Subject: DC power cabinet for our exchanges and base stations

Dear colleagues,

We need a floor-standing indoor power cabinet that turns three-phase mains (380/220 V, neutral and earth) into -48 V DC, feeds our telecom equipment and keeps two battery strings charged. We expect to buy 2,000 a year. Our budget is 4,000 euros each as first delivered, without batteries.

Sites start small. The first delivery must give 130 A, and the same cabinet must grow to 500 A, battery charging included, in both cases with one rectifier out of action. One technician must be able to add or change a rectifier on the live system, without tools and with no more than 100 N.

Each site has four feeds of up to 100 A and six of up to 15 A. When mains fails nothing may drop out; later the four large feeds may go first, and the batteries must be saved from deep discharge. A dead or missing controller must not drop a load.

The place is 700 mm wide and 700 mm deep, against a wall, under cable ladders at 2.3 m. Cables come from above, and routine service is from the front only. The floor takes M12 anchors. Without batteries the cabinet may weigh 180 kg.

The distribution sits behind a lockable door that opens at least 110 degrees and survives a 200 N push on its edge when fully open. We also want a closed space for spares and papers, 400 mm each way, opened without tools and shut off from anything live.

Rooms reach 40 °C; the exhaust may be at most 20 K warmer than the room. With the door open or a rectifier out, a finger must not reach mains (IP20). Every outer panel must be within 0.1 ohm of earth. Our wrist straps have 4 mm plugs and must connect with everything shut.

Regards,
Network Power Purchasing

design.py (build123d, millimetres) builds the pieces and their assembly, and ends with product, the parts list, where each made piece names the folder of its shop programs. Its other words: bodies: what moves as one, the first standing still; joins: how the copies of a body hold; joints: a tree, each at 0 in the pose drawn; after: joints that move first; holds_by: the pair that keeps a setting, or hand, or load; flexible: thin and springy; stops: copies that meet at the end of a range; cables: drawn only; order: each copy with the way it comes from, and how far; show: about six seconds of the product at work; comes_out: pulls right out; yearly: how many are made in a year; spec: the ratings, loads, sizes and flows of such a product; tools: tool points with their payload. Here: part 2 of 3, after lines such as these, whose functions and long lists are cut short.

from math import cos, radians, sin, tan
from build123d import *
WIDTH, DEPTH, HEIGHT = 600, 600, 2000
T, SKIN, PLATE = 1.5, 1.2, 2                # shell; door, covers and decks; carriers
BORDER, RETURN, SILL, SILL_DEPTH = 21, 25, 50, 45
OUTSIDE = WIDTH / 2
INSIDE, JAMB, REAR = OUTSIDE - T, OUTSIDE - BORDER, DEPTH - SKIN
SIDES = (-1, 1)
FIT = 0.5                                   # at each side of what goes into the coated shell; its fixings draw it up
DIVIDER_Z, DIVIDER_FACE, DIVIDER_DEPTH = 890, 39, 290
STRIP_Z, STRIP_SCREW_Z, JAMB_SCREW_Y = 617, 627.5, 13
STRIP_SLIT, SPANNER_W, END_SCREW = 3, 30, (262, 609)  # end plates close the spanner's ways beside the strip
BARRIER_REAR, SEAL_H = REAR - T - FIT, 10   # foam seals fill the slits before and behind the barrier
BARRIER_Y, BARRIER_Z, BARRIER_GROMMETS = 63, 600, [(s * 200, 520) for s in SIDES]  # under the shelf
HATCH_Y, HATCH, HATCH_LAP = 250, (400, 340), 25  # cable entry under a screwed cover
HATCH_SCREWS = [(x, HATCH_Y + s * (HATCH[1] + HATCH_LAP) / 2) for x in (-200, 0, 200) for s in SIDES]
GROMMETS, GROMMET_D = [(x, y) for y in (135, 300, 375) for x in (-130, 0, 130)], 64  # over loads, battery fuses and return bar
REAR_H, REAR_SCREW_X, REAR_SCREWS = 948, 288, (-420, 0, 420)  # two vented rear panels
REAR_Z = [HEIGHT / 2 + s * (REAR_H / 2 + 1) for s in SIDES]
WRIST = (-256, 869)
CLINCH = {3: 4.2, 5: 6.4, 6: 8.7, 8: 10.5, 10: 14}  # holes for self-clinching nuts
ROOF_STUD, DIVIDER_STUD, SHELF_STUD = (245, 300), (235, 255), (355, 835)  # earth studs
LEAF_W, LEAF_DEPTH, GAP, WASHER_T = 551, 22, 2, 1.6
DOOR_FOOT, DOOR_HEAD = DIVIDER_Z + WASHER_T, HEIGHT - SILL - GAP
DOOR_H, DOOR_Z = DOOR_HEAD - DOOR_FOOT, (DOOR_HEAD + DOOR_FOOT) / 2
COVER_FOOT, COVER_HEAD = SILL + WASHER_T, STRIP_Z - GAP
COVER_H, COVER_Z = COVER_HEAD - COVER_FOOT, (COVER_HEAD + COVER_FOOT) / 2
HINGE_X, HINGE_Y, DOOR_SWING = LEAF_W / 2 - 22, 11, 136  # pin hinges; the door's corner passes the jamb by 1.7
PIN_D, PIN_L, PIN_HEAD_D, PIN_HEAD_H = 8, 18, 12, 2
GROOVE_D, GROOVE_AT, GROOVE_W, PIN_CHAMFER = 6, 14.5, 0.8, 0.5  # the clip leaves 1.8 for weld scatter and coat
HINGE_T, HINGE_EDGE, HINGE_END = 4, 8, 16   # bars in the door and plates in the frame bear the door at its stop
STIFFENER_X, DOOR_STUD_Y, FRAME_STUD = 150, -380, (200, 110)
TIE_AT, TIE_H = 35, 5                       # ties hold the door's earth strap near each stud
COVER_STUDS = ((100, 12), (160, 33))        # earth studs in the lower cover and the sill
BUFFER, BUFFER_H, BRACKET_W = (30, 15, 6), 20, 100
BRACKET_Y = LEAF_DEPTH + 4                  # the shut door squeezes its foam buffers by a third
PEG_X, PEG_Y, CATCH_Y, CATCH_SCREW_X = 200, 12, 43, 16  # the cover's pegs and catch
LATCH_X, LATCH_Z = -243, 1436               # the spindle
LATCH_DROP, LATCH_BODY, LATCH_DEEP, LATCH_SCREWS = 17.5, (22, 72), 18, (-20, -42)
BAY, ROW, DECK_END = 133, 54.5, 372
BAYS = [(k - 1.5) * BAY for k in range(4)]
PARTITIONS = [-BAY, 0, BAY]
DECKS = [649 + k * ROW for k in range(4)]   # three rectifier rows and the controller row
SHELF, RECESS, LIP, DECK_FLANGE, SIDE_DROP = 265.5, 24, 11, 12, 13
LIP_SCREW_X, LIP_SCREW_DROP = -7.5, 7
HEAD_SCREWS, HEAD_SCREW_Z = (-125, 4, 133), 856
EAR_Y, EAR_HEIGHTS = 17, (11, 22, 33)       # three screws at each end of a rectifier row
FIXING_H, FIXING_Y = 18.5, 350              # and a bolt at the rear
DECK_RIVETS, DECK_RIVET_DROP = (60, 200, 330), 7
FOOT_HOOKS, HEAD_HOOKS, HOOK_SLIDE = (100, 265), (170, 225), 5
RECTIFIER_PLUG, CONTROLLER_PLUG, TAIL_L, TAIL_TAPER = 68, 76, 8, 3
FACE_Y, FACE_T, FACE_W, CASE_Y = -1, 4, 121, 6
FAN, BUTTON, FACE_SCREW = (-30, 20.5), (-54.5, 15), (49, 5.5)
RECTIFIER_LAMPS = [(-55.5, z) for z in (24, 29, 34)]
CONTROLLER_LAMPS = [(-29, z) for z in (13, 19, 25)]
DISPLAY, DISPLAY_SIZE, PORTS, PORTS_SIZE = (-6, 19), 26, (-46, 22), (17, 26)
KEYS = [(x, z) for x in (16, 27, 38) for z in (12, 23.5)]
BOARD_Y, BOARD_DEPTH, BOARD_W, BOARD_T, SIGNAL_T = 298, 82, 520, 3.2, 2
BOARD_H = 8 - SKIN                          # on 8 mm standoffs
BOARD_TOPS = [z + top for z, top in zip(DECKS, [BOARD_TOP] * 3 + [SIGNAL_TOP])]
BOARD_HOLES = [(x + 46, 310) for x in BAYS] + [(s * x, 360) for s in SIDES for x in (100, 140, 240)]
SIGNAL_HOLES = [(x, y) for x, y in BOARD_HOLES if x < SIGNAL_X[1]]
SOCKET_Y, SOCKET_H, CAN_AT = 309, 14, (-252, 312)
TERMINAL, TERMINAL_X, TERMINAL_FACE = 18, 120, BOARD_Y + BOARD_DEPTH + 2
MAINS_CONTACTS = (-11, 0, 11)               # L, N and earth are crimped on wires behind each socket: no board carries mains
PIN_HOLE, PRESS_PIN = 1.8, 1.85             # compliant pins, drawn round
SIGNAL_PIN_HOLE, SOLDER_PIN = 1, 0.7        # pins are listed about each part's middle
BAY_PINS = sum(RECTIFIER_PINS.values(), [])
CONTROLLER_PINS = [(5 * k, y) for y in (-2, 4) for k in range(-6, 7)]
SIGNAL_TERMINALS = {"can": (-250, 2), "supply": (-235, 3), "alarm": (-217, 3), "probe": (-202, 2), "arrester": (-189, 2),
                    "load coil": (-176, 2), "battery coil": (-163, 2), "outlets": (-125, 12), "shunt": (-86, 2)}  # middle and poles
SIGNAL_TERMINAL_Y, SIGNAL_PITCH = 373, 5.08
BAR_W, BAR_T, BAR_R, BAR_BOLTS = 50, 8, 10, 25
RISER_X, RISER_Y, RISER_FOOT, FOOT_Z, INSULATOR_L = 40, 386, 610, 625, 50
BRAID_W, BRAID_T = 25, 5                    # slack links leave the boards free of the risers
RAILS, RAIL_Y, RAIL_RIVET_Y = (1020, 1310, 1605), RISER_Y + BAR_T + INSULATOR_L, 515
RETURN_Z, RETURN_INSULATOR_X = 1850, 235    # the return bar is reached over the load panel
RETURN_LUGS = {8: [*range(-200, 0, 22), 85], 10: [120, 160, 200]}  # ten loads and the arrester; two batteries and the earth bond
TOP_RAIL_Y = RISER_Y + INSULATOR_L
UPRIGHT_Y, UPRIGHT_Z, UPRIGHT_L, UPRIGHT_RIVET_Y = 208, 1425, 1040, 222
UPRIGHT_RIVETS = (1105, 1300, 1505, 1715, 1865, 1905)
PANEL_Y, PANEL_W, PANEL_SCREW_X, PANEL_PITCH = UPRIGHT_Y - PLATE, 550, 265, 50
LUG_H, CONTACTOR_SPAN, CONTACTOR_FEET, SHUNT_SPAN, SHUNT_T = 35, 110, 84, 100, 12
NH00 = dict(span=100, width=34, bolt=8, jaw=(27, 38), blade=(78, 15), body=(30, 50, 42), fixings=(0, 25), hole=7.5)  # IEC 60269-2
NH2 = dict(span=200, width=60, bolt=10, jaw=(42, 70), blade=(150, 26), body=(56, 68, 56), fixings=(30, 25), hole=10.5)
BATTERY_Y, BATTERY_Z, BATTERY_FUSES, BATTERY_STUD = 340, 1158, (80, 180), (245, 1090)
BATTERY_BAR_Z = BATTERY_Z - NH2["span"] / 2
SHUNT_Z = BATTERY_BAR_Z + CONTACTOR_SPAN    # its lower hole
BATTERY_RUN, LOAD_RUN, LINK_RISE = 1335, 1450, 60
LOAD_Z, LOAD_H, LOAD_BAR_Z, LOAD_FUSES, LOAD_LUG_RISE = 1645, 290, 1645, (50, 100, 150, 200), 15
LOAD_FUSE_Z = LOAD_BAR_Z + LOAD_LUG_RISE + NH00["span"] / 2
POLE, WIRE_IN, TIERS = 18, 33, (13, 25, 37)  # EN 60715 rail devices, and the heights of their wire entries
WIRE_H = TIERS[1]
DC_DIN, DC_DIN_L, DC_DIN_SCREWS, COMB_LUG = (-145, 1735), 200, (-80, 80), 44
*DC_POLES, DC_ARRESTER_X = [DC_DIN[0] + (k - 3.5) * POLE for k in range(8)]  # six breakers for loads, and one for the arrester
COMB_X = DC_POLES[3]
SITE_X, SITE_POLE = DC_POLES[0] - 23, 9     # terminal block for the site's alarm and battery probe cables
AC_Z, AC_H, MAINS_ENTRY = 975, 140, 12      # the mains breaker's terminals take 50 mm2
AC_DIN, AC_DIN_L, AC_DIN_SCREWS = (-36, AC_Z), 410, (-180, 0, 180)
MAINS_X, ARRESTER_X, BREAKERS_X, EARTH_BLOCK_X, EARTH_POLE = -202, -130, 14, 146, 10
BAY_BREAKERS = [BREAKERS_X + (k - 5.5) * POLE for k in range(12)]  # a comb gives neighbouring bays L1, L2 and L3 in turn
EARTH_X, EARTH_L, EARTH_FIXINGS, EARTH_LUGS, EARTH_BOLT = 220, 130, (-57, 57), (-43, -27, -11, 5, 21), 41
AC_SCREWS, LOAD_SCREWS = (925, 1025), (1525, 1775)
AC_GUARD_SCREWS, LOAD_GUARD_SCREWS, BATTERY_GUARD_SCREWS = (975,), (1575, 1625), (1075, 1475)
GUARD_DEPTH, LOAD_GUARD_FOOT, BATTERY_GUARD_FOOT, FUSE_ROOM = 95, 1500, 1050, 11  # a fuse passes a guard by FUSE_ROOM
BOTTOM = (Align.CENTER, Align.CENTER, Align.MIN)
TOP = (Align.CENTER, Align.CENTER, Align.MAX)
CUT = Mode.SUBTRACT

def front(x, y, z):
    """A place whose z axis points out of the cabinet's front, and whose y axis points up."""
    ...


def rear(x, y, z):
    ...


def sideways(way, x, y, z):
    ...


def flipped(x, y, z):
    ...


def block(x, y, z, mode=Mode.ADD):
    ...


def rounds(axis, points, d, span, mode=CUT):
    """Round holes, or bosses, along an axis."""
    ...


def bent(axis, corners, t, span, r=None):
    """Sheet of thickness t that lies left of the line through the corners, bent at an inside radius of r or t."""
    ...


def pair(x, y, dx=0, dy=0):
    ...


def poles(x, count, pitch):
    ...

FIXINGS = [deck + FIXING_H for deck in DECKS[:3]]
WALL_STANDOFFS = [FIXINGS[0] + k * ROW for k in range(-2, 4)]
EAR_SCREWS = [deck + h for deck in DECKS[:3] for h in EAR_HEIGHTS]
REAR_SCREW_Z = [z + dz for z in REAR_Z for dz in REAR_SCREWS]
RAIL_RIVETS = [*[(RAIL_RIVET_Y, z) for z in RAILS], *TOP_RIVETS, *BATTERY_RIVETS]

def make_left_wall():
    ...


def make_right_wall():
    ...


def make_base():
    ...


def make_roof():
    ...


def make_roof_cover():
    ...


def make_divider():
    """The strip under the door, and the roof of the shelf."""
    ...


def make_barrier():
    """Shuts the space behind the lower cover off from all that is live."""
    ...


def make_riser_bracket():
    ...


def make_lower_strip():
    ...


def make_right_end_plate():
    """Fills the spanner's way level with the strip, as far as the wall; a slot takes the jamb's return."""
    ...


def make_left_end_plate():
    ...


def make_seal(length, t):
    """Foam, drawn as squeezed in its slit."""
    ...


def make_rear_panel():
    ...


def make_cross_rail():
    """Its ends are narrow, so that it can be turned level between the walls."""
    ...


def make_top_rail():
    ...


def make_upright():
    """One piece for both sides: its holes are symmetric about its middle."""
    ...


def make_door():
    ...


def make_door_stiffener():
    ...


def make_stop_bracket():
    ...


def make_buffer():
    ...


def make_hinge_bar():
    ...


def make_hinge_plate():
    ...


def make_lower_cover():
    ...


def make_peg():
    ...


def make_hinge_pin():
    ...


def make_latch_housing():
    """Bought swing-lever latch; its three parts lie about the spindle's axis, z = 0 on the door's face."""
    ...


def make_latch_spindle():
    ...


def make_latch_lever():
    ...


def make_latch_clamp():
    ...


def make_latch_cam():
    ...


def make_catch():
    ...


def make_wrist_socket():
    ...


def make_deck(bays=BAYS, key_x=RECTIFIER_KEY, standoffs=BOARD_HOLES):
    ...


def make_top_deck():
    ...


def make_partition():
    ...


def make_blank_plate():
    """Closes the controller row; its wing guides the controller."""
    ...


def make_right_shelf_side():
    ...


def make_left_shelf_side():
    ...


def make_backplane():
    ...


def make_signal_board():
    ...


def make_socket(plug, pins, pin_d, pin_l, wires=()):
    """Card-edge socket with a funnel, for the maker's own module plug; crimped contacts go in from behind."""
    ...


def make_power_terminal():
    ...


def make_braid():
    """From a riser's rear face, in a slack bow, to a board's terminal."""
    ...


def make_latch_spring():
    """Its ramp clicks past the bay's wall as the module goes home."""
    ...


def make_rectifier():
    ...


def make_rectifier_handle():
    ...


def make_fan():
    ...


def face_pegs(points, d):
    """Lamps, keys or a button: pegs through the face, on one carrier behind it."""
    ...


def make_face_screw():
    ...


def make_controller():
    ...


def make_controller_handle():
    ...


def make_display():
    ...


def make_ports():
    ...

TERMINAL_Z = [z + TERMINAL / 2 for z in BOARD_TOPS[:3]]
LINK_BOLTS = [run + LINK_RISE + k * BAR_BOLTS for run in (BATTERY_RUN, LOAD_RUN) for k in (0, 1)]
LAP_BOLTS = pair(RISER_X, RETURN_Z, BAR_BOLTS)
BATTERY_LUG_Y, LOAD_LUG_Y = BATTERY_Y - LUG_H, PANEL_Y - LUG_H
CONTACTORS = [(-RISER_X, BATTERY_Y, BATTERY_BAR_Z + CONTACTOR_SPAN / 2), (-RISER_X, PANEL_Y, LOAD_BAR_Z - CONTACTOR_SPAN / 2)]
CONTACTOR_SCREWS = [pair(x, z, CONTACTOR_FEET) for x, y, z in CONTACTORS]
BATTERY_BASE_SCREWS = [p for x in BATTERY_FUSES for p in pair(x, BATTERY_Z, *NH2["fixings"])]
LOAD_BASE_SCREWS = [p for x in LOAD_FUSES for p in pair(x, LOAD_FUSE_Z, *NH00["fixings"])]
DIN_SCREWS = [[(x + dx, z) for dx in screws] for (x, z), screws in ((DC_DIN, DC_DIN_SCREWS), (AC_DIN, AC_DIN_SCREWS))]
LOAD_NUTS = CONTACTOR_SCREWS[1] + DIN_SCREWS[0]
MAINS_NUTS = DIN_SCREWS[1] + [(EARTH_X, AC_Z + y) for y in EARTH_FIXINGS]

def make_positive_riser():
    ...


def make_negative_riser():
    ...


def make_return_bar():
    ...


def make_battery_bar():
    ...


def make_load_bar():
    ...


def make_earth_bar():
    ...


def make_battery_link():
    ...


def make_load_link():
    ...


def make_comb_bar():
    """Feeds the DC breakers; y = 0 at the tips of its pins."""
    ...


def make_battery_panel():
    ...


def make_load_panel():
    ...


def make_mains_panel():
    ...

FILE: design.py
def guard(depth, bottom, top, screws, panel_screws=()):
    """A hat from y = 0 up, whose feet pass over the screw heads of the panel under it."""
    foot, wall = PANEL_W / 2, PANEL_SCREW_X - 15
    bent("Y", [(-foot, 0), (-wall, 0), (-wall, depth), (wall, depth), (wall, 0), (foot, 0)], SKIN, (0, top - bottom))
    for d, heights in ((6, screws), (12, panel_screws)):
        for z in heights:
            rounds("Z", pair(0, z - bottom, 2 * PANEL_SCREW_X), d, (0, SKIN))


def make_mains_guard():
    with BuildPart() as cover:
        guard(53, AC_Z - AC_H / 2, AC_Z + AC_H / 2, AC_GUARD_SCREWS, AC_SCREWS)
        block((MAINS_X - 2 * POLE - 1, BAY_BREAKERS[-1] + POLE / 2 + 1), (AC_H / 2 - 23, AC_H / 2 + 23), (50, 60), CUT)
    return cover.part


def make_busbar_guard():
    """At the left it rises over the comb; at the right the load fuses pull straight out over it."""
    blade = LOAD_FUSE_Z - NH00["blade"][0] / 2
    with BuildPart() as cover:
        guard(GUARD_DEPTH, LOAD_GUARD_FOOT, DC_DIN[1] - 27, LOAD_GUARD_SCREWS, LOAD_SCREWS[:1])
        block((0, PANEL_W), (blade - FUSE_ROOM - LOAD_GUARD_FOOT, LOAD_H), (0, 2 * GUARD_DEPTH), CUT)
    return cover.part


def make_battery_guard():
    """Covers the battery bar, shunt, links and risers; the battery fuses and their cable bolts are reached through its window."""
    blade, cables = BATTERY_Z - NH2["blade"][0] / 2, BATTERY_Z + NH2["span"] / 2 + 30
    with BuildPart() as cover:
        guard(GUARD_DEPTH + PLATE, BATTERY_GUARD_FOOT, LOAD_GUARD_FOOT - GAP, BATTERY_GUARD_SCREWS)
        block((BATTERY_FUSES[0] - 45, BATTERY_FUSES[-1] + 45), (blade - FUSE_ROOM - BATTERY_GUARD_FOOT, cables - BATTERY_GUARD_FOOT), (0, 2 * GUARD_DEPTH), CUT)
    return cover.part


def make_insulator():
    with BuildPart() as insulator:
        with BuildSketch():
            RegularPolygon(18, 6)
        extrude(amount=INSULATOR_L)
        for z in (0, INSULATOR_L - 15):
            rounds("Z", [(0, 0)], 8, (z, z + 15))
    return insulator.part


def make_contactor():
    with BuildPart() as contactor:
        Box(64, 56, 85, align=BOTTOM)
        Box(CONTACTOR_FEET + 16, 30, 3, align=BOTTOM)
        block((-18, 18), (-70, 70), (LUG_H - 12, LUG_H))
        for y in (-8, 8):  # coil tabs
            block((-40, -32), (y - 3, y + 3), (59.6, 60.4))
        rounds("Z", pair(0, 0, dy=CONTACTOR_SPAN), 10, (0, LUG_H))
        rounds("Z", pair(0, 0, CONTACTOR_FEET), 5.5, (0, 3))
    return contactor.part


def make_shunt():
    with BuildPart() as shunt:
        for y in (0, SHUNT_SPAN):
            block((-20, 20), (y - 20, y + 20), (0, SHUNT_T))
        for z in (2, 8):
            block((-18, 18), (20, SHUNT_SPAN - 20), (z, z + 2))
        rounds("Z", [(0, 0)], 11, (0, SHUNT_T))
        rounds("Z", [(0, SHUNT_SPAN)], 10, (0, SHUNT_T))
    return shunt.part


def make_fuse_base(span, width, bolt, jaw, blade, body, fixings, hole):
    with BuildPart() as base:
        Box(width, span + 22, 8, align=BOTTOM)
        for s in SIDES:
            block((-width / 2, width / 2), (s * jaw[0], s * (span / 2 + 11)), (0, LUG_H))
            block((-6, 6), (s * jaw[0], s * jaw[1]), (LUG_H, LUG_H + 10 + blade[1]))
        block((-3, 3), (-span / 2, span / 2), (LUG_H + 10, 100), CUT)
        rounds("Z", pair(0, 0, dy=span), bolt, (LUG_H - 20, LUG_H))
        rounds("Z", pair(0, 0, *fixings), hole, (0, 8))
    return base.part


def make_fuse_link(blade, body, **base):
    """z = 0 under its blades."""
    with BuildPart() as fuse:
        Box(6, *blade, align=BOTTOM)
        with Locations((0, 0, blade[1] / 2)):
            Box(*body)
    return fuse.part


def make_din_rail(length, screws):
    with BuildPart() as rail:  # EN 60715, 35 x 7.5
        bent("X", [(-17.5, 6.5), (-13.5, 6.5), (-13.5, 0), (13.5, 0), (13.5, 6.5), (17.5, 6.5)], 1, (-length / 2, length / 2), 0.8)
        rounds("Z", [(x, 0) for x in screws], 6, (0, 1))
    return rail.part


def make_din_device(count, pitch, nose=True, toggle=False, tiers=(WIRE_H,), entry=8):
    """A breaker, arrester or terminal block; z = 0 under its rail."""
    across = (0.05 - count * pitch / 2, count * pitch / 2 - 0.05)
    with BuildPart() as device:
        block(across, (-42.5, 42.5), (4, 51.5))
        block(across, (-16, 16), (4, 7.5), CUT)
        block(across, (-17.5, 17.5), (6.5, 7.5), CUT)
        if nose:
            block(across, (-22.5, 22.5), (51.5, 72))
        if toggle:
            block((across[0] + 2, across[1] - 2), (2, 9), (72, 81))
        for x in poles(0, count, pitch):
            for s, h in [(s, h) for s in SIDES for h in tiers]:
                block((x - entry / 2, x + entry / 2), (s * WIRE_IN, s * 42.5), (h - entry / 2, h + entry / 2), CUT)
        rounds("Z", [(x, s * 35) for x in poles(0, count, pitch) for s in SIDES], 7, (44, 51.5))
    return device.part


def make_phase_comb():
    """Insulated; a neutral pin and a phase pin for each bay's breaker."""
    half = len(BAY_BREAKERS) * POLE / 2
    with BuildPart() as comb:
        block((-half, half), (-54.5, -42.5), (6, 32))
        for x, h in [(x - BREAKERS_X, h) for x in BAY_BREAKERS for h in TIERS[:2]]:
            block((x - 3, x + 3), (-42.5, -WIRE_IN), (h - 4, h - 2))
    return comb.part


# ---------------------------------------------------------------- standard parts

PAN_HEAD = {3: (5.6, 2.4), 4: (8, 3.1), 5: (9.5, 3.7)}
PITCH = {3: 0.5, 4: 0.7, 5: 0.8, 6: 1, 8: 1.25, 10: 1.5}
HEXAGON = {5: (8, 3.5), 6: (10, 4), 8: (13, 5.3), 10: (16, 6.4)}
CONICAL = {5: (11, 1.2), 6: (14, 1.5), 8: (18, 2), 10: (23, 2.5)}  # DIN 6796 washers, pressed flat
TOOTHED = {3: (6, 0.4), 5: (10, 0.6)}       # DIN 6797 washers
CLINCH_BODY = {3: (6.3, 1.5), 5: (8.7, 2), 6: (11, 4), 8: (12.7, 5.5), 10: (17.4, 7.5)}


def make_screw(d, length):
    head_d, head_h = PAN_HEAD[d]
    with BuildPart() as screw:
        Cylinder(head_d / 2, head_h, align=BOTTOM)
        fillet(screw.edges().sort_by(Axis.Z)[-1], head_h / 2)
        Cylinder(d / 2, length, align=TOP)
        with Locations((0, 0, head_h)):
            for angle in (0, 90):
                Box(d, d / 5, head_h / 2, rotation=(0, 0, angle), align=TOP, mode=CUT)
    return screw.part


def make_bonding_screw(d, length):
    """With a captive toothed washer, which bites through the paint and earths the cover under it; z = 0 under it."""
    washer_d, washer_t = TOOTHED[d]
    with BuildPart() as screw:
        Cylinder(washer_d / 2, washer_t, align=BOTTOM)
        with PolarLocations(washer_d / 2, 8):
            Box(0.4 * d, 0.2 * d, washer_t, align=BOTTOM, mode=CUT)
        add(Pos(0, 0, washer_t) * make_screw(d, length))
    return screw.part


def make_bolt(d, length):
    """With a captive conical washer, which spreads the load on copper and keeps it through heat cycles; z = 0 under it."""
    washer_d, washer_t = CONICAL[d]
    with BuildPart() as bolt:
        Cylinder(washer_d / 2, washer_t, align=BOTTOM)
        with BuildSketch(Plane.XY.offset(washer_t)):
            RegularPolygon(HEXAGON[d][0] / 2, 6, major_radius=False)
        extrude(amount=HEXAGON[d][1])
        Cylinder(d / 2, length - washer_t, align=TOP)
    return bolt.part


def make_nut(d, height):
    with BuildPart() as nut:
        with BuildSketch():
            RegularPolygon(HEXAGON[d][0] / 2, 6, major_radius=False)
            Circle(d / 2, mode=CUT)
        extrude(amount=height)
    return nut.part


def make_ring(bore, *steps):
    """A washer, standoff, clinch nut, stud or grommet: each step is a diameter and its span along z."""
    with BuildPart() as ring:
        for d, *span in steps:
            rounds("Z", [(0, 0)], d, span, Mode.ADD)
        if bore:
            Hole(bore / 2)
    return ring.part


def make_rivet(d, grip):
    with BuildPart() as rivet:
        with BuildSketch(Plane.XZ):
            with BuildLine():
                Polyline((0.875 * d, 0), (d / 2, 0), (d / 2, -grip), (0.875 * d, -grip))
                RadiusArc((0.875 * d, -grip), (0, -grip - 0.6 * d), 0.94 * d)
                Line((0, -grip - 0.6 * d), (0, 0.6 * d))
                RadiusArc((0, 0.6 * d), (0.875 * d, 0), 0.94 * d)
            make_face()
        revolve(axis=Axis.Z)
    return rivet.part


def make_clip():
    with BuildPart() as clip:
        add(make_ring(GROOVE_D, (12, 0, 0.7)))
        block((0, 6), (-2.6, 2.6), (0, 0.7), CUT)
    return clip.part


def make_tie_mount():
    with BuildPart() as mount:
        Box(19, 19, 2, align=BOTTOM)
        rounds("Y", [(0, TIE_H)], 7, (-2, 2), Mode.ADD)
        rounds("Y", [(0, TIE_H)], 4, (-2, 2))
    return mount.part


BOARD_SCREWS = [(x, y, row) for row in range(3) for x, y in BOARD_HOLES] + [(x, y, 3) for x, y in SIGNAL_HOLES]
SOCKETS = [(x, z) for z in BOARD_TOPS[:3] for x in BAYS]
MODULES = [Location((x, 0, DECKS[2])) for x in BAYS]
CONTROLLER = Location((BAYS[0], 0, DECKS[3]))
LATCH = front(LATCH_X, 0, LATCH_Z)
RISER_INSULATORS = [(s * RISER_X, z) for z in (FOOT_Z, *RAILS) for s in SIDES]
RETURN_INSULATORS = pair(0, RETURN_Z, 2 * RETURN_INSULATOR_X)
JOINT_BOLTS = [(-RISER_X, z) for z in LINK_BOLTS] + LAP_BOLTS
BOND = (RETURN_LUGS[10][-1], RETURN_Z)  # the positive pole is earthed here
DOOR_STUD = (STIFFENER_X, LEAF_DEPTH, DOOR_Z + DOOR_STUD_Y)

HINGE_BARS, HINGE_PLATES = (DOOR_FOOT + SKIN, DOOR_HEAD - SKIN - HINGE_T), (DIVIDER_Z - T - HINGE_T, HEIGHT - SILL + T)
PINS = (flipped(HINGE_X, HINGE_Y, HINGE_PLATES[0]), Location((HINGE_X, HINGE_Y, HINGE_PLATES[1] + HINGE_T)))  # both clips lie inside the door
COMB = front(COMB_X, PANEL_Y - WIRE_H + 4, DC_DIN[1] - WIRE_IN)
BRACKETS = (Location((-STIFFENER_X, BRACKET_Y, DIVIDER_Z)), flipped(-STIFFENER_X, BRACKET_Y, HEIGHT - SILL))
STUDS = (rear(*DOOR_STUD), Location((*FRAME_STUD, DIVIDER_Z)), Location((*COVER_STUDS[0], COVER_FOOT + SKIN)),
         Location((*COVER_STUDS[1], SILL)), sideways(-1, SHELF, *SHELF_STUD))
BOND_STUDS = (flipped(*ROOF_STUD, HEIGHT - T), Location((*DIVIDER_STUD, DIVIDER_Z)), front(BATTERY_STUD[0], BATTERY_Y, BATTERY_STUD[1]))
GUARD_SCREWS = [*[(PANEL_Y, z) for z in AC_GUARD_SCREWS + LOAD_GUARD_SCREWS], *[(UPRIGHT_Y, z) for z in BATTERY_GUARD_SCREWS]]
UPRIGHT_NUTS = AC_SCREWS + LOAD_SCREWS + tuple(z for y, z in GUARD_SCREWS)

if __name__ == "__main__":
    rail, upright, stiffener, bracket, rear_panel = make_cross_rail(), make_upright(), make_door_stiffener(), make_stop_bracket(), make_rear_panel()
    deck, partition, backplane, terminal, braid = make_deck(), make_partition(), make_backplane(), make_power_terminal(), make_braid()
    socket, bay_breaker = make_socket(RECTIFIER_PLUG, BAY_PINS, PRESS_PIN, BOARD_T, MAINS_CONTACTS), make_din_device(1, POLE, toggle=True, tiers=TIERS[:2])

    rectifier, handle, fan, face_screw = make_rectifier(), make_rectifier_handle(), make_fan(), make_face_screw()
    button, lamps, latch_spring = face_pegs([BUTTON], 6), face_pegs(RECTIFIER_LAMPS, 2.5), make_latch_spring()
    insulator, contactor, breaker = make_insulator(), make_contactor(), make_din_device(1, POLE, toggle=True)
    big_base, big_fuse, small_base, small_fuse = make_fuse_base(**NH2), make_fuse_link(**NH2), make_fuse_base(**NH00), make_fuse_link(**NH00)
    m3x6, m3x8, m4x8, m5x6, m5x8, m5x12 = (make_screw(*size) for size in ((3, 6), (3, 8), (4, 8), (5, 6), (5, 8), (5, 12)))
    m3_toothed, m5_toothed, m5x10, m6x12 = make_bonding_screw(3, 6), make_bonding_screw(5, 10), make_bolt(5, 10), make_bolt(6, 12)
    m6x16, m8x16, m8x20, m8x30, m10x20, m10x25 = (make_bolt(*size) for size in ((6, 16), (8, 16), (8, 20), (8, 30), (10, 20), (10, 25)))
    nut6, nut8, washer6, washer8 = make_nut(6, 5.2), make_nut(8, 6.8), make_ring(6.4, (12, 0, WASHER_T)), make_ring(8.4, (16, 0, WASHER_T))
    clinch3, clinch, clinch6, clinch8, clinch10 = (make_ring(d, (CLINCH[d], -0.9, 0), (body, 0, h)) for d, (body, h) in CLINCH_BODY.items())
    stud, bond_stud, peg, hinge_bar, hinge_plate = make_ring(0, (6, 0, 12)), make_ring(0, (8, 0, 20)), make_peg(), make_hinge_bar(), make_hinge_plate()
    long_standoff, standoff = make_ring(5, (7.1, 0, OUTSIDE - SHELF - T - FIT)), make_ring(3, (4.2, 0, BOARD_H + SKIN))
    rivet3, rivet4, rivet5 = make_rivet(3, T + SKIN), make_rivet(4, T + PLATE), make_rivet(5, T + FIT + PLATE)
    grommet = make_ring(0, (GROMMET_D + 8, 0, 2), (GROMMET_D, -T, 0), (GROMMET_D + 2, -T - 2, -T))
    pin, clip, buffer, tie_mount = make_hinge_pin(), make_clip(), make_buffer(), make_tie_mount()
    assembly = Compound(children=[
        Location((-OUTSIDE, 0, 0)) * make_left_wall(),  # Left wall-1
        Location((OUTSIDE, 0, 0)) * make_right_wall(),  # Right wall-1
        Location((0, 0, 0)) * make_base(),  # Base-1
        flipped(0, 0, HEIGHT) * make_roof(),  # Roof-1
        Location((0, 0, DIVIDER_Z)) * make_divider(),  # Divider-1
        Location((0, 0, BARRIER_Z)) * make_barrier(),  # Barrier-1
        Location((0, RAIL_Y, BARRIER_Z)) * make_riser_bracket(),  # Riser bracket-1
        *[front(0, RAIL_Y, z) * rail for z in RAILS],  # Cross rail
        front(0, TOP_RAIL_Y, RETURN_Z) * make_top_rail(),  # Top rail-1
        front(0, BATTERY_Y, BATTERY_Z) * make_battery_panel(),  # Battery panel-1
        *[Location((s * INSIDE, UPRIGHT_Y, UPRIGHT_Z), (0, 90 + 90 * s, 0)) * upright for s in SIDES],  # Upright
        *[rear(s * PANEL_SCREW_X, UPRIGHT_Y + PLATE, z) * clinch for s in SIDES for z in UPRIGHT_NUTS],  # Upright nut
        *[sideways(s, s * OUTSIDE, y, z) * rivet5 for s in SIDES for y, z in RAIL_RIVETS],  # Rail rivet
        *[sideways(s, s * OUTSIDE, UPRIGHT_RIVET_Y, z) * rivet4 for s in SIDES for z in UPRIGHT_RIVETS],  # Upright rivet
        *[sideways(-s, s * OUTSIDE, FIXING_Y, z) * long_standoff for s in SIDES for z in WALL_STANDOFFS],  # Wall standoff
        *[sideways(s, s * (JAMB + T), JAMB_SCREW_Y, STRIP_SCREW_Z) * clinch for s in SIDES],  # Jamb nut
        *[sideways(s, s * (JAMB + T), EAR_Y, z) * clinch3 for s in SIDES for z in EAR_SCREWS],  # Shelf nut
        *[front(s * REAR_SCREW_X, REAR - T, z) * clinch for s in SIDES for z in REAR_SCREW_Z],  # Rear nut
        *[Location((0, DEPTH, z), (-90, 0, 180)) * rear_panel for z in REAR_Z],  # Rear panel
        *[rear(s * REAR_SCREW_X, DEPTH, z) * m5_toothed for s in SIDES for z in REAR_SCREW_Z],  # Rear screw
        Location((0, HATCH_Y, HEIGHT)) * make_roof_cover(),  # Roof cover-1
        *[flipped(x, y, HEIGHT - T) * clinch for x, y in HATCH_SCREWS],  # Roof nut
        *[Location((x, y, HEIGHT + T)) * m5_toothed for x, y in HATCH_SCREWS],  # Roof screw
        *[Location((x, y, z)) * grommet for z, places in ((HEIGHT + T, GROMMETS), (BARRIER_Z, BARRIER_GROMMETS)) for x, y in places],  # Grommet
        *[place * bracket for place in BRACKETS],  # Stop bracket
        *[place * rear(0, 0, BUFFER_H) * buffer for place in BRACKETS],  # Door buffer
        front(WRIST[0], 0, WRIST[1]) * make_wrist_socket(),  # Wrist strap socket-1
        rear(WRIST[0], T, WRIST[1]) * make_nut(8, 4),  # Socket nut-1
        front(0, 0, DOOR_Z) * make_door(),  # Door-1
        *[front(s * STIFFENER_X, SKIN, DOOR_Z) * stiffener for s in SIDES],  # Door stiffener
        *[Location((HINGE_X, HINGE_Y, z)) * hinge_bar for z in HINGE_BARS],  # Hinge bar
        *[Location((HINGE_X, HINGE_Y, z)) * hinge_plate for z in HINGE_PLATES],  # Hinge plate
        *[place * pin for place in PINS],  # Hinge pin
        *[place * Location((0, 0, 0.05 - GROOVE_AT - GROOVE_W), (0, 0, -90)) * clip for place in PINS],  # Hinge clip
        Location((HINGE_X, HINGE_Y, DIVIDER_Z)) * make_ring(PIN_D - 0.08, (16, 0, WASHER_T)),  # Hinge washer-1
        *[place * Pos(0, 0, -t) * bond_stud for place, t in zip(BOND_STUDS, (T, T, PLATE))],  # Bond stud
        *[place * washer8 for place in BOND_STUDS],  # Bond washer
        *[place * Pos(0, 0, WASHER_T) * nut8 for place in BOND_STUDS],  # Bond nut
        *[place * Pos(0, 0, -t) * stud for place, t in zip(STUDS, (SKIN, T, SKIN, T, T))],  # Earth stud
        *[place * washer6 for place in STUDS],  # Earth washer
        *[place * Pos(0, 0, WASHER_T) * nut6 for place in STUDS],  # Earth nut
        *[place * Pos(0, -TIE_AT, 0) * tie_mount for place in STUDS[:2]],  # Cable tie mount
        LATCH * make_latch_housing(),  # Latch housing-1
        LATCH * make_latch_spindle(),  # Latch spindle-1
        LATCH * make_latch_lever(),  # Latch lever-1
        LATCH * make_latch_clamp(),  # Latch clamp-1
        *[LATCH * flipped(0, y, -LATCH_DEEP - 2) * m4x8 for y in LATCH_SCREWS],  # Latch screw
        LATCH * Pos(0, 0, -RETURN) * make_latch_cam(),  # Latch cam-1
        LATCH * flipped(0, 0, -RETURN - 3) * m5x10,  # Cam screw-1
        Location((0, 0, STRIP_Z)) * make_lower_strip(),  # Lower strip-1
        *[sideways(-s, s * (JAMB - FIT - T), JAMB_SCREW_Y, STRIP_SCREW_Z) * m5x10 for s in SIDES],  # Strip screw
        Location((0, 0, STRIP_Z)) * make_left_end_plate(),  # Left end plate-1
        Location((0, 0, STRIP_Z)) * make_right_end_plate(),  # Right end plate-1
        *[rear(s * END_SCREW[0], BARRIER_Y + T, END_SCREW[1]) * clinch for s in SIDES],  # Barrier nut
        *[front(s * END_SCREW[0], BARRIER_Y - T, END_SCREW[1]) * m5_toothed for s in SIDES],  # End screw
        Location((0, BARRIER_Y - STRIP_SLIT, STRIP_Z + T)) * make_seal(2 * (JAMB - FIT - SPANNER_W), STRIP_SLIT),  # Strip seal-1
        Location((0, BARRIER_REAR, BARRIER_Z - 2.5 * T)) * make_seal(2 * (JAMB - FIT), REAR - BARRIER_REAR),  # Rear seal-1
        Location((0, CATCH_Y, STRIP_Z)) * make_catch(),  # Cover catch-1
        *[flipped(s * CATCH_SCREW_X, CATCH_Y, STRIP_Z - 2) * m3x6 for s in SIDES],  # Catch screw
        *[Location((s * CATCH_SCREW_X, CATCH_Y, STRIP_Z + T)) * clinch3 for s in SIDES],  # Catch nut
        front(0, 0, COVER_Z) * make_lower_cover(),  # Lower cover-1
        *[Location((s * PEG_X, PEG_Y, SILL - T)) * peg for s in SIDES],  # Cover peg
        *[Location((s * PEG_X, PEG_Y, SILL)) * washer6 for s in SIDES],  # Peg washer
        *[Location((0, 0, z)) * deck for z in DECKS[:3]],  # Deck
        Location((0, 0, DECKS[3])) * make_top_deck(),  # Top deck-1
        *[Location((x, 0, z)) * partition for z in DECKS[:3] for x in PARTITIONS],  # Partition
        Location((-SHELF, 0, DECKS[0])) * make_left_shelf_side(),  # Left shelf side-1
        Location((SHELF, 0, DECKS[0])) * make_right_shelf_side(),  # Right shelf side-1
        Location((-BAY, 0, DECKS[3])) * make_blank_plate(),  # Blank plate-1
        *[sideways(s, s * (SHELF + T), y, z - DECK_RIVET_DROP) * rivet3 for s in SIDES for z in DECKS for y in DECK_RIVETS],  # Deck rivet
        *[front(x + LIP_SCREW_X, -SKIN, z - LIP_SCREW_DROP) * m3x6 for z in DECKS for x in PARTITIONS],  # Lip screw
        *[front(x, 0, HEAD_SCREW_Z) * m3_toothed for x in HEAD_SCREWS],  # Blank screw
        *[rear(x + LIP_SCREW_X, T, z - LIP_SCREW_DROP) * clinch3 for z in DECKS for x in PARTITIONS],  # Lip nut
        *[rear(x, 2 * T, HEAD_SCREW_Z) * clinch3 for x in HEAD_SCREWS],  # Blank nut
        *[sideways(-s, s * (JAMB - FIT - T), EAR_Y, z) * m3x6 for s in SIDES for z in EAR_SCREWS],  # Shelf screw
        *[sideways(-s, s * SHELF, FIXING_Y, z) * m5x10 for s in SIDES for z in FIXINGS],  # Shelf bolt
        *[Location((x, y, DECKS[row] - SKIN)) * standoff for x, y, row in BOARD_SCREWS],  # Board standoff
        *[Location((0, BOARD_Y, z + BOARD_H)) * backplane for z in DECKS[:3]],  # Backplane
        Location((0, BOARD_Y, DECKS[3] + BOARD_H)) * make_signal_board(),  # Signal board-1
        *[Location((x, y, BOARD_TOPS[row])) * m3x8 for x, y, row in BOARD_SCREWS],  # Board screw
        *[Location((x, SOCKET_Y, z)) * socket for x, z in SOCKETS],  # Bay socket
        Location((BAYS[0], SOCKET_Y, BOARD_TOPS[3])) * make_socket(CONTROLLER_PLUG, CONTROLLER_PINS, SOLDER_PIN, SIGNAL_T + 1),  # Controller socket-1
        *[Location((s * TERMINAL_X, TERMINAL_FACE, z)) * terminal for z in BOARD_TOPS[:3] for s in SIDES],  # Power terminal
        *[place * rectifier for place in MODULES],  # Rectifier
        *[place * handle for place in MODULES],  # Rectifier handle
        *[place * front(FAN[0], CASE_Y + 1, FAN[1]) * fan for place in MODULES],  # Rectifier fan 9 W 25 CFM 500 Pa
        *[place * button for place in MODULES],  # Release button
        *[place * lamps for place in MODULES],  # Rectifier lamps
        *[place * front(FACE_SCREW[0], FACE_Y + 2, FACE_SCREW[1]) * face_screw for place in MODULES],  # Face screw
        *[place * latch_spring for place in MODULES],  # Rectifier latch
        CONTROLLER * make_controller(),  # Controller-1
        CONTROLLER * make_controller_handle(),  # Controller handle-1
        CONTROLLER * front(DISPLAY[0], FACE_Y, DISPLAY[1]) * make_display(),  # Display-1
        CONTROLLER * front(PORTS[0], FACE_Y, PORTS[1]) * make_ports(),  # Controller ports-1
        CONTROLLER * front(FACE_SCREW[0], FACE_Y + 2, FACE_SCREW[1]) * face_screw,  # Controller screw-1
        CONTROLLER * latch_spring,  # Controller latch-1
        CONTROLLER * face_pegs(KEYS, 6),  # Keypad-1
        CONTROLLER * face_pegs(CONTROLLER_LAMPS, 2.5),  # Controller lamps-1
        *[front(x, y, z) * insulator for y, places in ((RAIL_Y, RISER_INSULATORS), (TOP_RAIL_Y, RETURN_INSULATORS)) for x, z in places],  # Insulator
        *[rear(x, y + PLATE, z) * m8x16 for y, places in ((RAIL_Y, RISER_INSULATORS), (TOP_RAIL_Y, RETURN_INSULATORS)) for x, z in places],  # Insulator bolt
        front(RISER_X, RISER_Y + BAR_T, RISER_FOOT) * make_positive_riser(),  # Positive riser-1
        front(-RISER_X, RISER_Y + BAR_T, RISER_FOOT) * make_negative_riser(),  # Negative riser-1
        front(0, RISER_Y, RETURN_Z) * make_return_bar(),  # Return bar-1
        *[front(x, y, z) * m8x20 for y, places in ((RISER_Y, RISER_INSULATORS), (RISER_Y - BAR_T, RETURN_INSULATORS)) for x, z in places],  # Bar bolt
        *[front(s * RISER_X, RISER_Y, z) * clinch8 for s in SIDES for z in TERMINAL_Z],  # Riser nut

        *[Location((s * RISER_X, RISER_Y + BAR_T, z), (0, 90 - 90 * s, 0)) * braid for z in TERMINAL_Z for s in SIDES],  # Flexible link
        *[rear(s * x, y + BRAID_T, z) * m8x20 for x, y in ((TERMINAL_X, TERMINAL_FACE), (RISER_X, RISER_Y + BAR_T)) for z in TERMINAL_Z for s in SIDES],  # Terminal bolt
        Location((-RISER_X, RISER_Y, BATTERY_RUN)) * make_battery_link(),  # Battery link-1
        Location((-RISER_X, RISER_Y, LOAD_RUN)) * make_load_link(),  # Load link-1
        *[front(x, RISER_Y - BAR_T, z) * m8x30 for x, z in JOINT_BOLTS],  # Joint bolt
        *[rear(x, RISER_Y + BAR_T, z) * washer8 for x, z in JOINT_BOLTS],  # Joint washer
        *[rear(x, RISER_Y + BAR_T + WASHER_T, z) * nut8 for x, z in JOINT_BOLTS],  # Joint nut
        *[rear(x, RISER_Y, RETURN_Z) * clinch8 for x in RETURN_LUGS[8]],  # Return nut
        *[rear(x, RISER_Y, RETURN_Z) * clinch10 for x in RETURN_LUGS[10]],  # Large return nut
        *[front(x, RISER_Y - BAR_T, RETURN_Z) * m8x20 for x in RETURN_LUGS[8]],  # Return bolt
        *[front(x, RISER_Y - BAR_T, RETURN_Z) * m10x25 for x in RETURN_LUGS[10]],  # Large return bolt
        *[front(*place) * contactor for place in CONTACTORS],  # Contactor
        *[front(x, y - 3, z) * m5x8 for y, places in zip((BATTERY_Y, PANEL_Y), CONTACTOR_SCREWS) for x, z in places],  # Contactor screw
        front(-RISER_X, BATTERY_LUG_Y, SHUNT_Z) * make_shunt(),  # Shunt-1
        front(-RISER_X, BATTERY_LUG_Y - SHUNT_T, SHUNT_Z) * make_bolt(10, 30),  # Shunt bolt-1
        *[front(x, BATTERY_Y, BATTERY_Z) * big_base for x in BATTERY_FUSES],  # Battery fuse base
        *[front(x, BATTERY_LUG_Y - 10, BATTERY_Z) * big_fuse for x in BATTERY_FUSES],  # Battery fuse
        *[front(x, PANEL_Y, LOAD_FUSE_Z) * small_base for x in LOAD_FUSES],  # Load fuse base

        *[front(x, LOAD_LUG_Y - 10, LOAD_FUSE_Z) * small_fuse for x in LOAD_FUSES],  # Load fuse
        *[front(x, BATTERY_Y - 8, z) * m8x20 for x, z in BATTERY_BASE_SCREWS],  # Battery base bolt
        *[rear(x, BATTERY_Y + PLATE, z) * nut8 for x, z in BATTERY_BASE_SCREWS],  # Battery base nut
        *[front(x, PANEL_Y - 8, z) * m6x16 for x, z in LOAD_BASE_SCREWS],  # Load base bolt
        *[rear(x, UPRIGHT_Y, z) * clinch6 for x, z in LOAD_BASE_SCREWS],  # Load base nut
        *[rear(x, y + PLATE, z) * clinch for y, places in ((BATTERY_Y, CONTACTOR_SCREWS[0]), (PANEL_Y, LOAD_NUTS + MAINS_NUTS)) for x, z in places],  # Panel nut
        front(0, BATTERY_LUG_Y, BATTERY_BAR_Z) * make_battery_bar(),  # Battery bar-1
        front(0, LOAD_LUG_Y, LOAD_BAR_Z) * make_load_bar(),  # Load bar-1
        *[front(x, BATTERY_LUG_Y - BAR_T, BATTERY_BAR_Z) * m10x25 for x in (-RISER_X, *BATTERY_FUSES)],  # Lug bolt
        front(-RISER_X, BATTERY_LUG_Y - SHUNT_T - BAR_T, SHUNT_Z + SHUNT_SPAN) * m10x25,  # Lug bolt-4
        *[front(-RISER_X, LOAD_LUG_Y - BAR_T, z) * m10x25 for z in (LOAD_BAR_Z, LOAD_BAR_Z - CONTACTOR_SPAN)],  # Lug bolt
        *[front(x, LOAD_LUG_Y - BAR_T, LOAD_BAR_Z + LOAD_LUG_RISE) * m8x20 for x in LOAD_FUSES],  # Load bar bolt
        *[front(x, BATTERY_LUG_Y, BATTERY_Z + NH2["span"] / 2) * m10x20 for x in BATTERY_FUSES],  # Battery cable bolt
        *[front(x, LOAD_LUG_Y, LOAD_FUSE_Z + NH00["span"] / 2) * m8x16 for x in LOAD_FUSES],  # Load cable bolt
        front(0, PANEL_Y, LOAD_Z) * make_load_panel(),  # Load panel-1
        front(0, PANEL_Y, AC_Z) * make_mains_panel(),  # Mains panel-1
        front(DC_DIN[0], PANEL_Y, DC_DIN[1]) * make_din_rail(DC_DIN_L, DC_DIN_SCREWS),  # DIN rail-1
        front(AC_DIN[0], PANEL_Y, AC_Z) * make_din_rail(AC_DIN_L, AC_DIN_SCREWS),  # Mains rail-1
        *[front(x, PANEL_Y - 1, z) * m5x6 for places in DIN_SCREWS for x, z in places],  # Rail screw
        *[front(x, PANEL_Y, DC_DIN[1]) * breaker for x in DC_POLES[:-1]],  # Load breaker
        front(DC_POLES[-1], PANEL_Y, DC_DIN[1]) * breaker,  # Arrester breaker-1
        front(DC_ARRESTER_X, PANEL_Y, DC_DIN[1]) * make_din_device(1, POLE),  # DC arrester-1
        front(SITE_X, PANEL_Y, DC_DIN[1]) * make_din_device(3, SITE_POLE, nose=False, tiers=TIERS[:2], entry=5),  # Site terminal-1
        COMB * make_comb_bar(),  # Comb bar-1
        COMB * Pos(0, -COMB_LUG, PLATE) * m6x16,  # Comb bolt-1
        COMB * flipped(0, -COMB_LUG, 0) * nut6,  # Comb nut-1
        front(MAINS_X, PANEL_Y, AC_Z) * make_din_device(4, POLE, toggle=True, entry=MAINS_ENTRY),  # Mains breaker-1
        front(ARRESTER_X, PANEL_Y, AC_Z) * make_din_device(4, POLE),  # Mains arrester-1
        *[front(x, PANEL_Y, AC_Z) * bay_breaker for x in BAY_BREAKERS],  # Bay breaker
        front(BREAKERS_X, PANEL_Y, AC_Z) * make_phase_comb(),  # Phase comb-1
        front(EARTH_BLOCK_X, PANEL_Y, AC_Z) * make_din_device(len(BAYS), EARTH_POLE, nose=False, tiers=TIERS),  # Earth block-1
        front(EARTH_X, PANEL_Y, AC_Z) * make_earth_bar(),  # Earth bar-1
        *[front(EARTH_X, PANEL_Y - BAR_T, AC_Z + y) * m5x12 for y in EARTH_FIXINGS],  # Earth bar screw
        *[front(EARTH_X, PANEL_Y - BAR_T, AC_Z + y) * m6x12 for y in EARTH_LUGS],  # Earth screw
        front(EARTH_X, PANEL_Y - BAR_T, AC_Z + EARTH_BOLT) * m8x16,  # Earth bolt-1
        front(0, PANEL_Y, AC_Z - AC_H / 2) * make_mains_guard(),  # Mains guard-1
        front(0, PANEL_Y, LOAD_GUARD_FOOT) * make_busbar_guard(),  # Busbar guard-1
        front(0, UPRIGHT_Y, BATTERY_GUARD_FOOT) * make_battery_guard(),  # Battery guard-1
        *[front(s * PANEL_SCREW_X, y - SKIN, z) * m5_toothed for y, z in GUARD_SCREWS for s in SIDES],  # Guard screw
        *[front(s * PANEL_SCREW_X, PANEL_Y, z) * m5x8 for z in LOAD_SCREWS + AC_SCREWS for s in SIDES],  # Panel screw
    ])


# ---------------------------------------------------------------- product

def copies(name, last, first=1):
    return [f"{name}-{k}" for k in range(first, last + 1)]


def made(name, material, finish):
    return {name: {"folder": name.lower().replace(" ", "_"), "material": material, "finish": finish}}


def unit(name, finish, material, grams, *threads):
    """A bought unit; each thread is a diameter and the two ends of a tapped hole."""
    holes = [{"male": False, "d": d, "pitch": PITCH[d], "from": a, "to": b} for d, a, b in threads]
    return {"bought": name, "finish": finish, "material": material, "grams": grams, **({"threads": holes} if holes else {})}


def sems(d, length, toothed=False):
    name = f"pan head screw M{d}x{length} with captive toothed washer, DIN 6900-4" if toothed else f"hexagon bolt M{d}x{length} 8.8 with captive conical washer, DIN 6900-5"
    thread = {"male": True, "d": d, "pitch": PITCH[d], "from": [0, 0, 0], "to": [0, 0, (TOOTHED if toothed else CONICAL)[d][1] - length]}
    return {"bought": name, "finish": ZINC, "material": "steel", "threads": [thread]}


def lug_threads(d, span, depth):
    return [(d, [0, s * span / 2, LUG_H], [0, s * span / 2, LUG_H - depth]) for s in SIDES]


def put(names, way, travel):
    return {"put": [names] if isinstance(names, str) else names, "from": way, "travel": travel}


def slid(names, *path):
    return {"put": [names] if isinstance(names, str) else names, "path": path}


def swung(name, at, axis, angle, *path):
    return {**slid(name, *path), "turn": {"at": at, "axis": axis, "angle": angle}}


def on_side(name, count, s):
    """The copies on the left (s = -1) or on the right."""
    return copies(name, count) if s < 0 else copies(name, 2 * count, count + 1)


def wire(d, colour, *points):
    """A wire through points of the frame; its lugs and ferrules are left out."""
    ways = [(Vector(b) - Vector(a)).normalized() for a, b in zip(points[:1] + points, points[1:] + points[-1:])]
    return {"d": d, "finish": f"{colour} plastic", "through": [["frame", p, tuple(way)] for p, way in zip(points, ways)]}


def jumper(d, k, x, end_z, low):
    """From pole k under the mains breaker, in two bends with a radius of three diameters, to the arrester or the comb."""
    a, lane, r = MAINS_POLES[k], (d + 1) * (1.5 - k), 3.7 * d
    bend = [(r * (1 - cos(t)), WIRE_Y + lane * sin(t) ** 2, low + r * (1 - sin(t))) for t in map(radians, range(0, 91, 15))]
    return wire(d, MAINS_COLOURS[k], (a, WIRE_Y, AC_Z - WIRE_IN), *[(a + u, y, z) for u, y, z in bend], *[(x - u, y, z) for u, y, z in bend[::-1]], (x, WIRE_Y, end_z))


def bay_feed(bay, core):
    """4 mm2 for L, N or earth: over the mains panel, down behind the shelf at the right, and along a backplane to the bay's socket."""
    row, column = divmod(bay, len(BAYS))
    earth = poles(EARTH_BLOCK_X, len(BAYS), EARTH_POLE)[column], TIERS[row]
    (x, tier), end, z = ((BAY_BREAKERS[bay], TIERS[1]), (BAY_BREAKERS[bay], TIERS[0]), earth)[core], BAYS[column] + MAINS_CONTACTS[core], BOARD_TOPS[row] + SOCKET_H / 2
    across, down, along, level = 205 + 12 * column, 425 - 14 * row + 4.5 * core, 352 - 7 * column, z + 4.5 * (2 - core)
    run = [(across - 12, along, level), (end + 14, along, level)] if column < 3 else []
    return wire(4, (MAINS_COLOURS[bay % 3], "blue", "green")[core], (x, PANEL_Y - tier, AC_Z + WIRE_IN), (x, PANEL_Y - tier, 1036), (x, 216, 1049 + tier / 2),
                (x, 234 + tier / 2, 1020), (across, 320, 950), (across, down, 880), (across, down, level + 22), (across, 378, level), (across, along + 12, level),
                *run, (end, SOCKET_Y + 15, z), (end, SOCKET_Y + 3, z))


def pole_at(terminal_name, k):
    return poles(*SIGNAL_TERMINALS[terminal_name], SIGNAL_PITCH)[k], SIGNAL_TERMINAL_Y, BOARD_TOPS[3] + 4


def signal(terminal_name, k, colour, *points):
    """From pole k of a terminal of the signal board; sleeved, as supply and shunt leads have no fuse at their taps (IEC 61439-1, 8.6.4)."""
    x, y, z = pole_at(terminal_name, k)
    rise = [(x, 396, 860), (x, 300, 960)] if points[0][2] > DIVIDER_Z else []
    return wire(3, colour, (x, y, z), (x, y + 16, z), *rise, *points)


def over_load_panel(k, x, y, z):
    """A sense lead, with a 10 k resistor in its lug, to the outlet of a load fuse or breaker."""
    lane = pole_at("outlets", k)[0]
    return signal("outlets", k, "white", (lane, 250, 1100), (lane, 250, 1700), (x, 245, 1790), (x, 210, 1805), (x, y, 1790), (x, y, z))


def site_wire(terminal_name, k, pole, tier):
    """Under the load panel to the terminal block behind the door."""
    x, y = poles(SITE_X, 3, SITE_POLE)[pole], PANEL_Y - tier
    return signal(terminal_name, k, "grey", (x, y + 70, 1400), (x, y - 20, 1490), (x, y, 1640), (x, y, DC_DIN[1] - WIRE_IN))


PAINT, ZINC = "#d9dad1 paint", "zinc steel"
STEEL, GALVANISED = "steel DC01", "galvanised steel DX51D"
RECTIFIER = "rectifier module 220 V AC to -48 V 50 A"
SUPERVISOR = "DC plant controller module 48 V 10 W"
SWING_LATCH = "flush swing-lever latch 26 x 83 with spring catch"
UP, DOWN, OUT, BACK, LEFT, RIGHT = [0, 0, 1], [0, 0, -1], [0, -1, 0], [0, 1, 0], [-1, 0, 0], [1, 0, 0]
MAINS_COLOURS = ("brown", "black", "grey", "blue")
MAINS_POLES, ARRESTER_POLES = poles(MAINS_X, 4, POLE), poles(ARRESTER_X, 4, POLE)
EARTH_SCREWS = [(EARTH_X - 7, PANEL_Y - BAR_T - 4, AC_Z + y) for y in EARTH_LUGS]
STUD_X, STUD_Y = FRAME_STUD
WIRE_Y = PANEL_Y - WIRE_H
UNITS = [(f"rectifier {k}", x, DECKS[2]) for k, x in enumerate(BAYS, 1)] + [("controller", BAYS[0], DECKS[3])]
CASES = {**{f"rectifier {k}": [f"Rectifier-{k}", f"Rectifier fan 9 W 25 CFM 500 Pa-{k}"] for k in range(1, 5)}, "controller": ["Controller-1"]}
HANDLES = {**{f"rectifier {k}": [f"{name}-{k}" for name in ("Rectifier handle", "Release button", "Rectifier lamps", "Face screw", "Rectifier latch")] for k in range(1, 5)},
           "controller": ["Controller handle-1", "Display-1", "Controller ports-1", "Keypad-1", "Controller lamps-1", "Controller screw-1", "Controller latch-1"]}
BOARDS = [*copies("Backplane", 3), "Signal board-1"]
ON_BOARD = [copies("Bay socket", 4 * k + 4, 4 * k + 1) + copies("Power terminal", 2 * k + 2, 2 * k + 1) for k in range(3)] + [["Controller socket-1"]]
DECK_NAMES = [*copies("Deck", 3), "Top deck-1"]
ON_DECK = [[n for n, (x, y, row) in enumerate(BOARD_SCREWS, 1) if row == k] for k in range(4)]
DC_BREAKERS = [*copies("Load breaker", 6), "Arrester breaker-1"]
ON_RAIL = {"DIN rail-1": ["Site terminal-1", *DC_BREAKERS, "DC arrester-1"], "Mains rail-1": ["Mains breaker-1", "Mains arrester-1", *copies("Bay breaker", 12), "Earth block-1"]}
WALLS = ("Left wall-1", "Right wall-1")
ALL_GROMMETS = copies("Grommet", len(GROMMETS + BARRIER_GROMMETS))
CLINCHED = {
    **{wall: on_side("Wall standoff", 6, s) + on_side("Jamb nut", 1, s) + on_side("Shelf nut", 9, s) + on_side("Rear nut", 6, s) for wall, s in zip(WALLS, SIDES)},
    **{upright: on_side("Upright nut", len(UPRIGHT_NUTS), s) for upright, s in zip(copies("Upright", 2), SIDES)},
    **{deck: [f"Board standoff-{n}" for n in numbers] for deck, numbers in zip(DECK_NAMES, ON_DECK)},
    **{f"Partition-{k}": [f"Lip nut-{k + 3}"] for k in range(1, 10)},
    "Barrier-1": copies("Barrier nut", 2),
    "Base-1": [*copies("Cover peg", 2), "Earth stud-4"], "Roof-1": [*copies("Roof nut", 6), "Bond stud-1"], "Divider-1": ["Earth stud-2", "Bond stud-2"],
    "Door stiffener-2": ["Earth stud-1"], "Lower cover-1": ["Earth stud-3"], "Blank plate-1": copies("Blank nut", 3),
    "Lower strip-1": copies("Lip nut", 3) + copies("Catch nut", 2), "Battery panel-1": [*copies("Panel nut", 2), "Bond stud-3"],
    "Load panel-1": copies("Panel nut", 6, 3) + copies("Load base nut", 8), "Mains panel-1": copies("Panel nut", 11, 7), "Right shelf side-1": ["Earth stud-5"],
    "Negative riser-1": copies("Riser nut", 3), "Positive riser-1": copies("Riser nut", 6, 4),
    "Return bar-1": copies("Return nut", 11) + copies("Large return nut", 3)}


def clinched(sheet, *ways):
    """A sheet with its fasteners, pressed in while it still goes under a press; each kind comes from its own way."""
    kinds = list(dict.fromkeys(part.rsplit("-", 1)[0] for part in CLINCHED[sheet]))
    steps = [put([part for part in CLINCHED[sheet] if part.startswith(kind)], way, 35 if kind in ("Wall standoff", "Bond stud") else 13)
             for kind, way in zip(kinds, ways * len(kinds))]
    return {"group": f"clinched {sheet}", "steps": [{"put": [sheet]}, *steps]}


def shelf_row(k):
    """Deck k with its board, hooked on the partitions below, and the partitions that stand on it."""
    deck, walls = DECK_NAMES[k], copies("Partition", 3 * k + 3, 3 * k + 1) if k < 3 else ["Blank plate-1"]
    steps = [{"group": f"board {k}", "steps": [{"put": [BOARDS[k]]}, put(ON_BOARD[k], UP, 30)]},
             {"group": f"deck {k}", "steps": [{"put": [deck]}, put(CLINCHED[deck], DOWN, 30),
                                              put(f"@board {k}", UP, 30), put([f"Board screw-{n}" for n in ON_DECK[k]], UP, 40)]}]
    if k:
        steps += [slid(f"@deck {k}", [0, -HOOK_SLIDE, 0], [0, 0, 60]), put(copies("Lip screw", 3 * k + 3, 3 * k + 1), OUT, 20)]
    else:
        steps += [{"put": ["@deck 0"]}]
    return steps + [step for wall in walls for step in (clinched(wall, BACK), slid(f"@clinched {wall}", [0, HOOK_SLIDE, 0], [0, 0, 60]))]


product = {
    "name": "Telecom DC power cabinet, -48 V 600 A",
    "yearly": 2000,
    "pieces": {
        **{k: v for name in ("Left wall", "Right wall", "Base", "Roof", "Roof cover", "Divider", "Barrier", "Riser bracket", "Upright", "Rear panel", "Stop bracket",
                             "Door", "Door stiffener", "Lower strip", "Left end plate", "Right end plate", "Lower cover", "Blank plate", "Mains guard", "Busbar guard", "Battery guard")
           for k, v in made(name, STEEL, PAINT).items()},
        **{k: v for name in ("Deck", "Top deck", "Partition", "Left shelf side", "Right shelf side", "Cross rail", "Top rail", "Battery panel", "Load panel", "Mains panel")
           for k, v in made(name, GALVANISED, ZINC).items()},
        **{k: v for name in ("Positive riser", "Negative riser", "Return bar", "Battery link", "Load link", "Battery bar", "Load bar", "Comb bar", "Earth bar")
           for k, v in made(name, "copper", "tin").items()},
        **made("Hinge bar", "mild steel S235", PAINT),
        **made("Hinge plate", "mild steel S235", PAINT),
